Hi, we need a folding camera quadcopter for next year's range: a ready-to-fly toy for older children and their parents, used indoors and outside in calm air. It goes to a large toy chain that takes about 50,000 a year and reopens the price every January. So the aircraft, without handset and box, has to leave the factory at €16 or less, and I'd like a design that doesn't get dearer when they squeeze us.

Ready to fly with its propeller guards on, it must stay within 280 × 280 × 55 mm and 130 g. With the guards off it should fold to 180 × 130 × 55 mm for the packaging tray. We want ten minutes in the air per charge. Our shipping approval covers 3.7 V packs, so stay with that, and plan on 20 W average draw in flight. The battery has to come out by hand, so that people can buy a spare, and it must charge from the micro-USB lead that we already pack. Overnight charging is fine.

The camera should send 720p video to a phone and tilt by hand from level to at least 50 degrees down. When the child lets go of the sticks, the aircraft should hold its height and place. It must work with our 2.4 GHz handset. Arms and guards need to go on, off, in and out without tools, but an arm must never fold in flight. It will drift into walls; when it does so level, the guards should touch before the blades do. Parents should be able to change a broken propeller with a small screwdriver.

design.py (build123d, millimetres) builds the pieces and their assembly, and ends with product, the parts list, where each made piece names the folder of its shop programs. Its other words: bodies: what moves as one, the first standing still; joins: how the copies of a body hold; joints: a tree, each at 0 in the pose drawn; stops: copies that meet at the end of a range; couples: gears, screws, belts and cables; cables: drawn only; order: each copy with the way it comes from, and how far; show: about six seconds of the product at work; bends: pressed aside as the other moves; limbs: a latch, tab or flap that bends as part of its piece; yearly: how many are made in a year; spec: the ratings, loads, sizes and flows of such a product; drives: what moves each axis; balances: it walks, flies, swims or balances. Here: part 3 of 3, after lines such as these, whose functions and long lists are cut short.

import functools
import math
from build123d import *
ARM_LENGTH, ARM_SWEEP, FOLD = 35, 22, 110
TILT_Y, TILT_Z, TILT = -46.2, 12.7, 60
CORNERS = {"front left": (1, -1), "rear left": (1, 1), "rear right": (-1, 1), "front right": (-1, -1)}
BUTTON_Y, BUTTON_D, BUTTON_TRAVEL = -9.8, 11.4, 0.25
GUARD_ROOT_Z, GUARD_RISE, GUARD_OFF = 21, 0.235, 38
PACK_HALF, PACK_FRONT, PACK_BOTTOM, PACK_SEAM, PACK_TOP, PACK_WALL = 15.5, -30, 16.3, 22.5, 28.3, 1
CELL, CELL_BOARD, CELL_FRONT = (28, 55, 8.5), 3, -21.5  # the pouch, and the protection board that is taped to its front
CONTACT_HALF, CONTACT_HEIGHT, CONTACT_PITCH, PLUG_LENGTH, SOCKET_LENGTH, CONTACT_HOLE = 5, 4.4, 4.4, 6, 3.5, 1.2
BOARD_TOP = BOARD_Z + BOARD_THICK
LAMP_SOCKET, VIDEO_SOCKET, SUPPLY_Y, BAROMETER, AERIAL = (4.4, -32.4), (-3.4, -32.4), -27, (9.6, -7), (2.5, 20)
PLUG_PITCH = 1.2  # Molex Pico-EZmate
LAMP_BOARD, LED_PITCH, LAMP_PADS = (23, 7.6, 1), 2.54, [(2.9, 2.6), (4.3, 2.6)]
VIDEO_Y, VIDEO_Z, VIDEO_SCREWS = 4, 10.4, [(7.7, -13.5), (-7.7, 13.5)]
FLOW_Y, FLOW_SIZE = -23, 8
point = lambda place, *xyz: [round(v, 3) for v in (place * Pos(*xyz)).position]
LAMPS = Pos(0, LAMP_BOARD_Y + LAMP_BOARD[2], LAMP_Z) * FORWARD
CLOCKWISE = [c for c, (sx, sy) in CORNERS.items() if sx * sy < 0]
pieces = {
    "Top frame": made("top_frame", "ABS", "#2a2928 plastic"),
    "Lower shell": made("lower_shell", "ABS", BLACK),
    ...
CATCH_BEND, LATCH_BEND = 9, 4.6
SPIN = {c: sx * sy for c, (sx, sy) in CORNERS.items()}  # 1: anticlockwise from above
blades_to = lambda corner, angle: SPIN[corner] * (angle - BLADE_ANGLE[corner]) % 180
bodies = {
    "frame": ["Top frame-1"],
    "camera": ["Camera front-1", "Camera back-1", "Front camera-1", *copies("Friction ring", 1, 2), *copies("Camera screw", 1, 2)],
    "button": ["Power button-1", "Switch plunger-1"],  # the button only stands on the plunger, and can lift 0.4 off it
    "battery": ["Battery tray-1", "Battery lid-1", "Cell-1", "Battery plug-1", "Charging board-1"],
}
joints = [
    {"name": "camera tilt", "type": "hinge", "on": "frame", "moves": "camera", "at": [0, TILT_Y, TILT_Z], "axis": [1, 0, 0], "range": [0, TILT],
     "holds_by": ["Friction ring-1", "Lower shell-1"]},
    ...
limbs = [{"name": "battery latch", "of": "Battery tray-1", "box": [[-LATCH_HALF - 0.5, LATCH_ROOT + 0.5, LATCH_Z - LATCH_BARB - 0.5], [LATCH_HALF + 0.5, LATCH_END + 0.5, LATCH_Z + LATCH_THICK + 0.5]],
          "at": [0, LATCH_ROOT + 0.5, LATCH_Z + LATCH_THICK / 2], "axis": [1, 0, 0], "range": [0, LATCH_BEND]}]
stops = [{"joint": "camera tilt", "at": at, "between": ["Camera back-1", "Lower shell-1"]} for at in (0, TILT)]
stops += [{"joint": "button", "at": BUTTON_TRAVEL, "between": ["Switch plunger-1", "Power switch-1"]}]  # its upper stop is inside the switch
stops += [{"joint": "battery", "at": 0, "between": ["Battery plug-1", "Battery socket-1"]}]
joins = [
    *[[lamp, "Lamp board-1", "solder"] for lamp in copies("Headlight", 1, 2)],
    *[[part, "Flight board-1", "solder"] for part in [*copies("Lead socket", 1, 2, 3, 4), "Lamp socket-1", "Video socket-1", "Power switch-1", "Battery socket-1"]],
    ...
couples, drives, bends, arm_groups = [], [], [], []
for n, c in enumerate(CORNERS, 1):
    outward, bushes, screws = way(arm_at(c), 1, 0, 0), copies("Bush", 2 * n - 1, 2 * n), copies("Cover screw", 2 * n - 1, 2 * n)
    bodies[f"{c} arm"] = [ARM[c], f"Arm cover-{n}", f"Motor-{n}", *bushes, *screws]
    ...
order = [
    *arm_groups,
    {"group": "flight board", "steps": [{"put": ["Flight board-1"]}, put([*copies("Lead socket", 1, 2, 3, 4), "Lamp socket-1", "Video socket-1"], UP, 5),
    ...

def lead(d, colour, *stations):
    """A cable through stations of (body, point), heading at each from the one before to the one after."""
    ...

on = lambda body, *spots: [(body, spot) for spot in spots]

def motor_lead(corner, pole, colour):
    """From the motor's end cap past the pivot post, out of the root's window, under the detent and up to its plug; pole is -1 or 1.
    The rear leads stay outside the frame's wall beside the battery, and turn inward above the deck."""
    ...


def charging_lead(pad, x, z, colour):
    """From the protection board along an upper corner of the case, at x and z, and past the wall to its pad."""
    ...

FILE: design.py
# Rails: VBAT, 3.7 V and 10 A at most, from the cell through its protection board, 22 AWG leads, the blade connector on the flight board (J7) and the 12 A fuse F1.
#        +3V0, 60 mA, through the 0.5 A fuse F2 and the flight board's regulator, for the controller, inertial sensor, barometer and radio.
#        0.3 A from the battery's 5 V micro-USB socket through the charging board and the protection board to the cell;
#        a third lead brings the cell's thermistor to the charger, which stops under 0 and over 45 C.
# Motors: 1.1 A each in hover and 2.2 A at peak, from VBAT through low-side MOSFETs Q1 to Q4 and sockets J1 to J4 (30 AWG).
#         A blocked motor would draw 7 A: the controller reads each one's shunt, ramps it up within 2.5 A, and stops it after 50 ms over 3 A.
#         Seen from its shaft, a motor turns against its rotor: clockwise arms take the CCW motor (white plus, black minus),
#         anticlockwise arms the CW one (red plus, blue minus). No brakes or encoders.
# Headlights: 35 mA from VBAT through Q5 and J5. Video module: 0.25 A from VBAT through Q6 and J6, which also carries its serial line.
# Motors have plugs of two poles, the headlights of three (the middle one is empty) and the video module of four; pin 1 is plus on all.
# Front camera and flow camera: flat cables to the video module. Inertial sensor, barometer, radio and button: on the flight board.
# There is no stop button: gate pull-downs hold the motors off, and pulling the battery isolates everything.
cables = [
    *[motor_lead(c, pole, colour) for c in CORNERS for pole, colour in zip((SPIN[c], -SPIN[c]), ("white", "black") if c in CLOCKWISE else ("red", "blue"))],
    # The cell's leads cross over in the room behind the plug, and the charging leads lie in the case's upper corners, above the pouch's edges
    *[lead(1.5, colour, *on("battery", (-s * 11.5, CELL_FRONT, PACK_SEAM + s), (-s * 8, CELL_FRONT - 1.3, PACK_SEAM + s), (-s * 2, CELL_FRONT - 1.3, PACK_SEAM + s), (s * CONTACT_PITCH / 2, PACK_FRONT + PLUG_LENGTH, PACK_SEAM + s)))
      for s, colour in ((1, "red"), (-1, "black"))],
    *[charging_lead(*way_of) for way_of in (("VBAT", 13.8, 26.2, "red"), ("NTC", 13.3, 26.8, "yellow"), ("GND", -13.8, 26.2, "black"))],
    *[lead(0.6, colour, *on("frame", point(LAMPS, x, y, 0), (x + 0.5, -47, 31.4), (LAMP_SOCKET[0] + dx, -39, 33.6), (LAMP_SOCKET[0] + dx, LAMP_SOCKET[1] - 2.2, BOARD_TOP + 1)))
      for (x, y), dx, colour in zip(LAMP_PADS, (-PLUG_PITCH, PLUG_PITCH), ("red", "black"))],
    lead(1.2, "grey", *on("frame", (VIDEO_SOCKET[0], VIDEO_SOCKET[1] - 2.2, BOARD_TOP + 1), (-4.6, -37.8, 33.4), (-7.4, -40.6, 30.4), (-5.5, -43.2, 26.6), (2, -44.6, 25.6),
                          (6, -41.4, 25.4), (2, -38.2, 25.4), (-4.6, -38, 24.8), (-8.4, -35.6, 22), (-9, -33.8, 16), (-9.4, -30.6, 11.4), (-10.1, -26, 9.4), (-10.1, -20.5, 9.4), (-8.4, -15.8, 11.3),
                          (-7.7, VIDEO_Y - 15.5, VIDEO_Z + 1.5))),
    # The two flat cables are 5 wide, and drawn by their thickness
    lead(0.3, "orange", *on("camera", (0, TILT_Y + 1.2, TILT_Z + 2.25), (0, TILT_Y + 6.2, TILT_Z + 2.25)),
         *on("frame", (0, -38.6, 17), (0, -38.9, 20.5), (0, -37.4, 22.4), (0, -35.5, 21), (0, -34.8, 17), (-0.7, -32, 13.6), (-1.5, -27, 12.2), (-2.5, -16, 11.5), (-2.5, VIDEO_Y - 15.5, VIDEO_Z + 1.3))),
    lead(0.3, "orange", *on("frame", (3, FLOW_Y + FLOW_SIZE / 2, 10), (3, -15, 10.9), (3, VIDEO_Y - 15.5, VIDEO_Z + 1.3))),
    lead(0.6, "grey", *on("frame", (*AERIAL, BOARD_TOP), (2.9, 21.4, 35.4), (5, 25, 36), (6, 31, 35.4), (3, 35.6, 34.6), (-6, 36, 34))),  # radio aerial, a quarter wave
    lead(0.8, "black", *on("frame", (3, VIDEO_Y + 16, VIDEO_Z + 0.4), (3, 32, VIDEO_Z), (3, 44, VIDEO_Z))),  # video aerial
]

each = lambda part, value: {f"{c} {part}": value(c) if callable(value) else value for c in CORNERS}
stowed = lambda c: 2160 + blades_to(c, 33 if c in CLOCKWISE else 42)
product = {
    "name": "Folding toy camera quadcopter drone",
    "yearly": 50000,
    "pieces": pieces, "bodies": bodies, "joins": joins, "joints": joints, "limbs": limbs, "stops": stops, "couples": couples, "bends": bends,
    "drives": drives, "balances": True, "cables": cables, "order": order,
    "show": [
        {"move": {"button": BUTTON_TRAVEL}, "seconds": 0.1},
        {"light": True, "seconds": 0.2},
        {"move": {"button": 0}, "seconds": 0.1},
        {"move": {**each("rotor", 1080), "camera tilt": TILT}, "seconds": 1.5, "steady": True},
        {"move": {**each("rotor", stowed), "camera tilt": 0}, "seconds": 1.5, "steady": True},
        {"move": each("guard catch", CATCH_BEND), "seconds": 0.1},
        {"move": each("guard", GUARD_OFF), "seconds": 0.5},
        {"move": {**each("fold", FOLD), **each("rotor", lambda c: stowed(c) + FOLD)}, "seconds": 1.2},
        {"move": {**each("fold", 0), **each("rotor", stowed)}, "seconds": 1},
        {"move": each("guard", 0), "seconds": 0.4},
        {"move": each("guard catch", 0), "seconds": 0.1},
    ],
    "spec": {"size": [245, 245, 50], "grams": 115, "volts": 3.7, "watts": 20, "run_hours": 0.17},
}
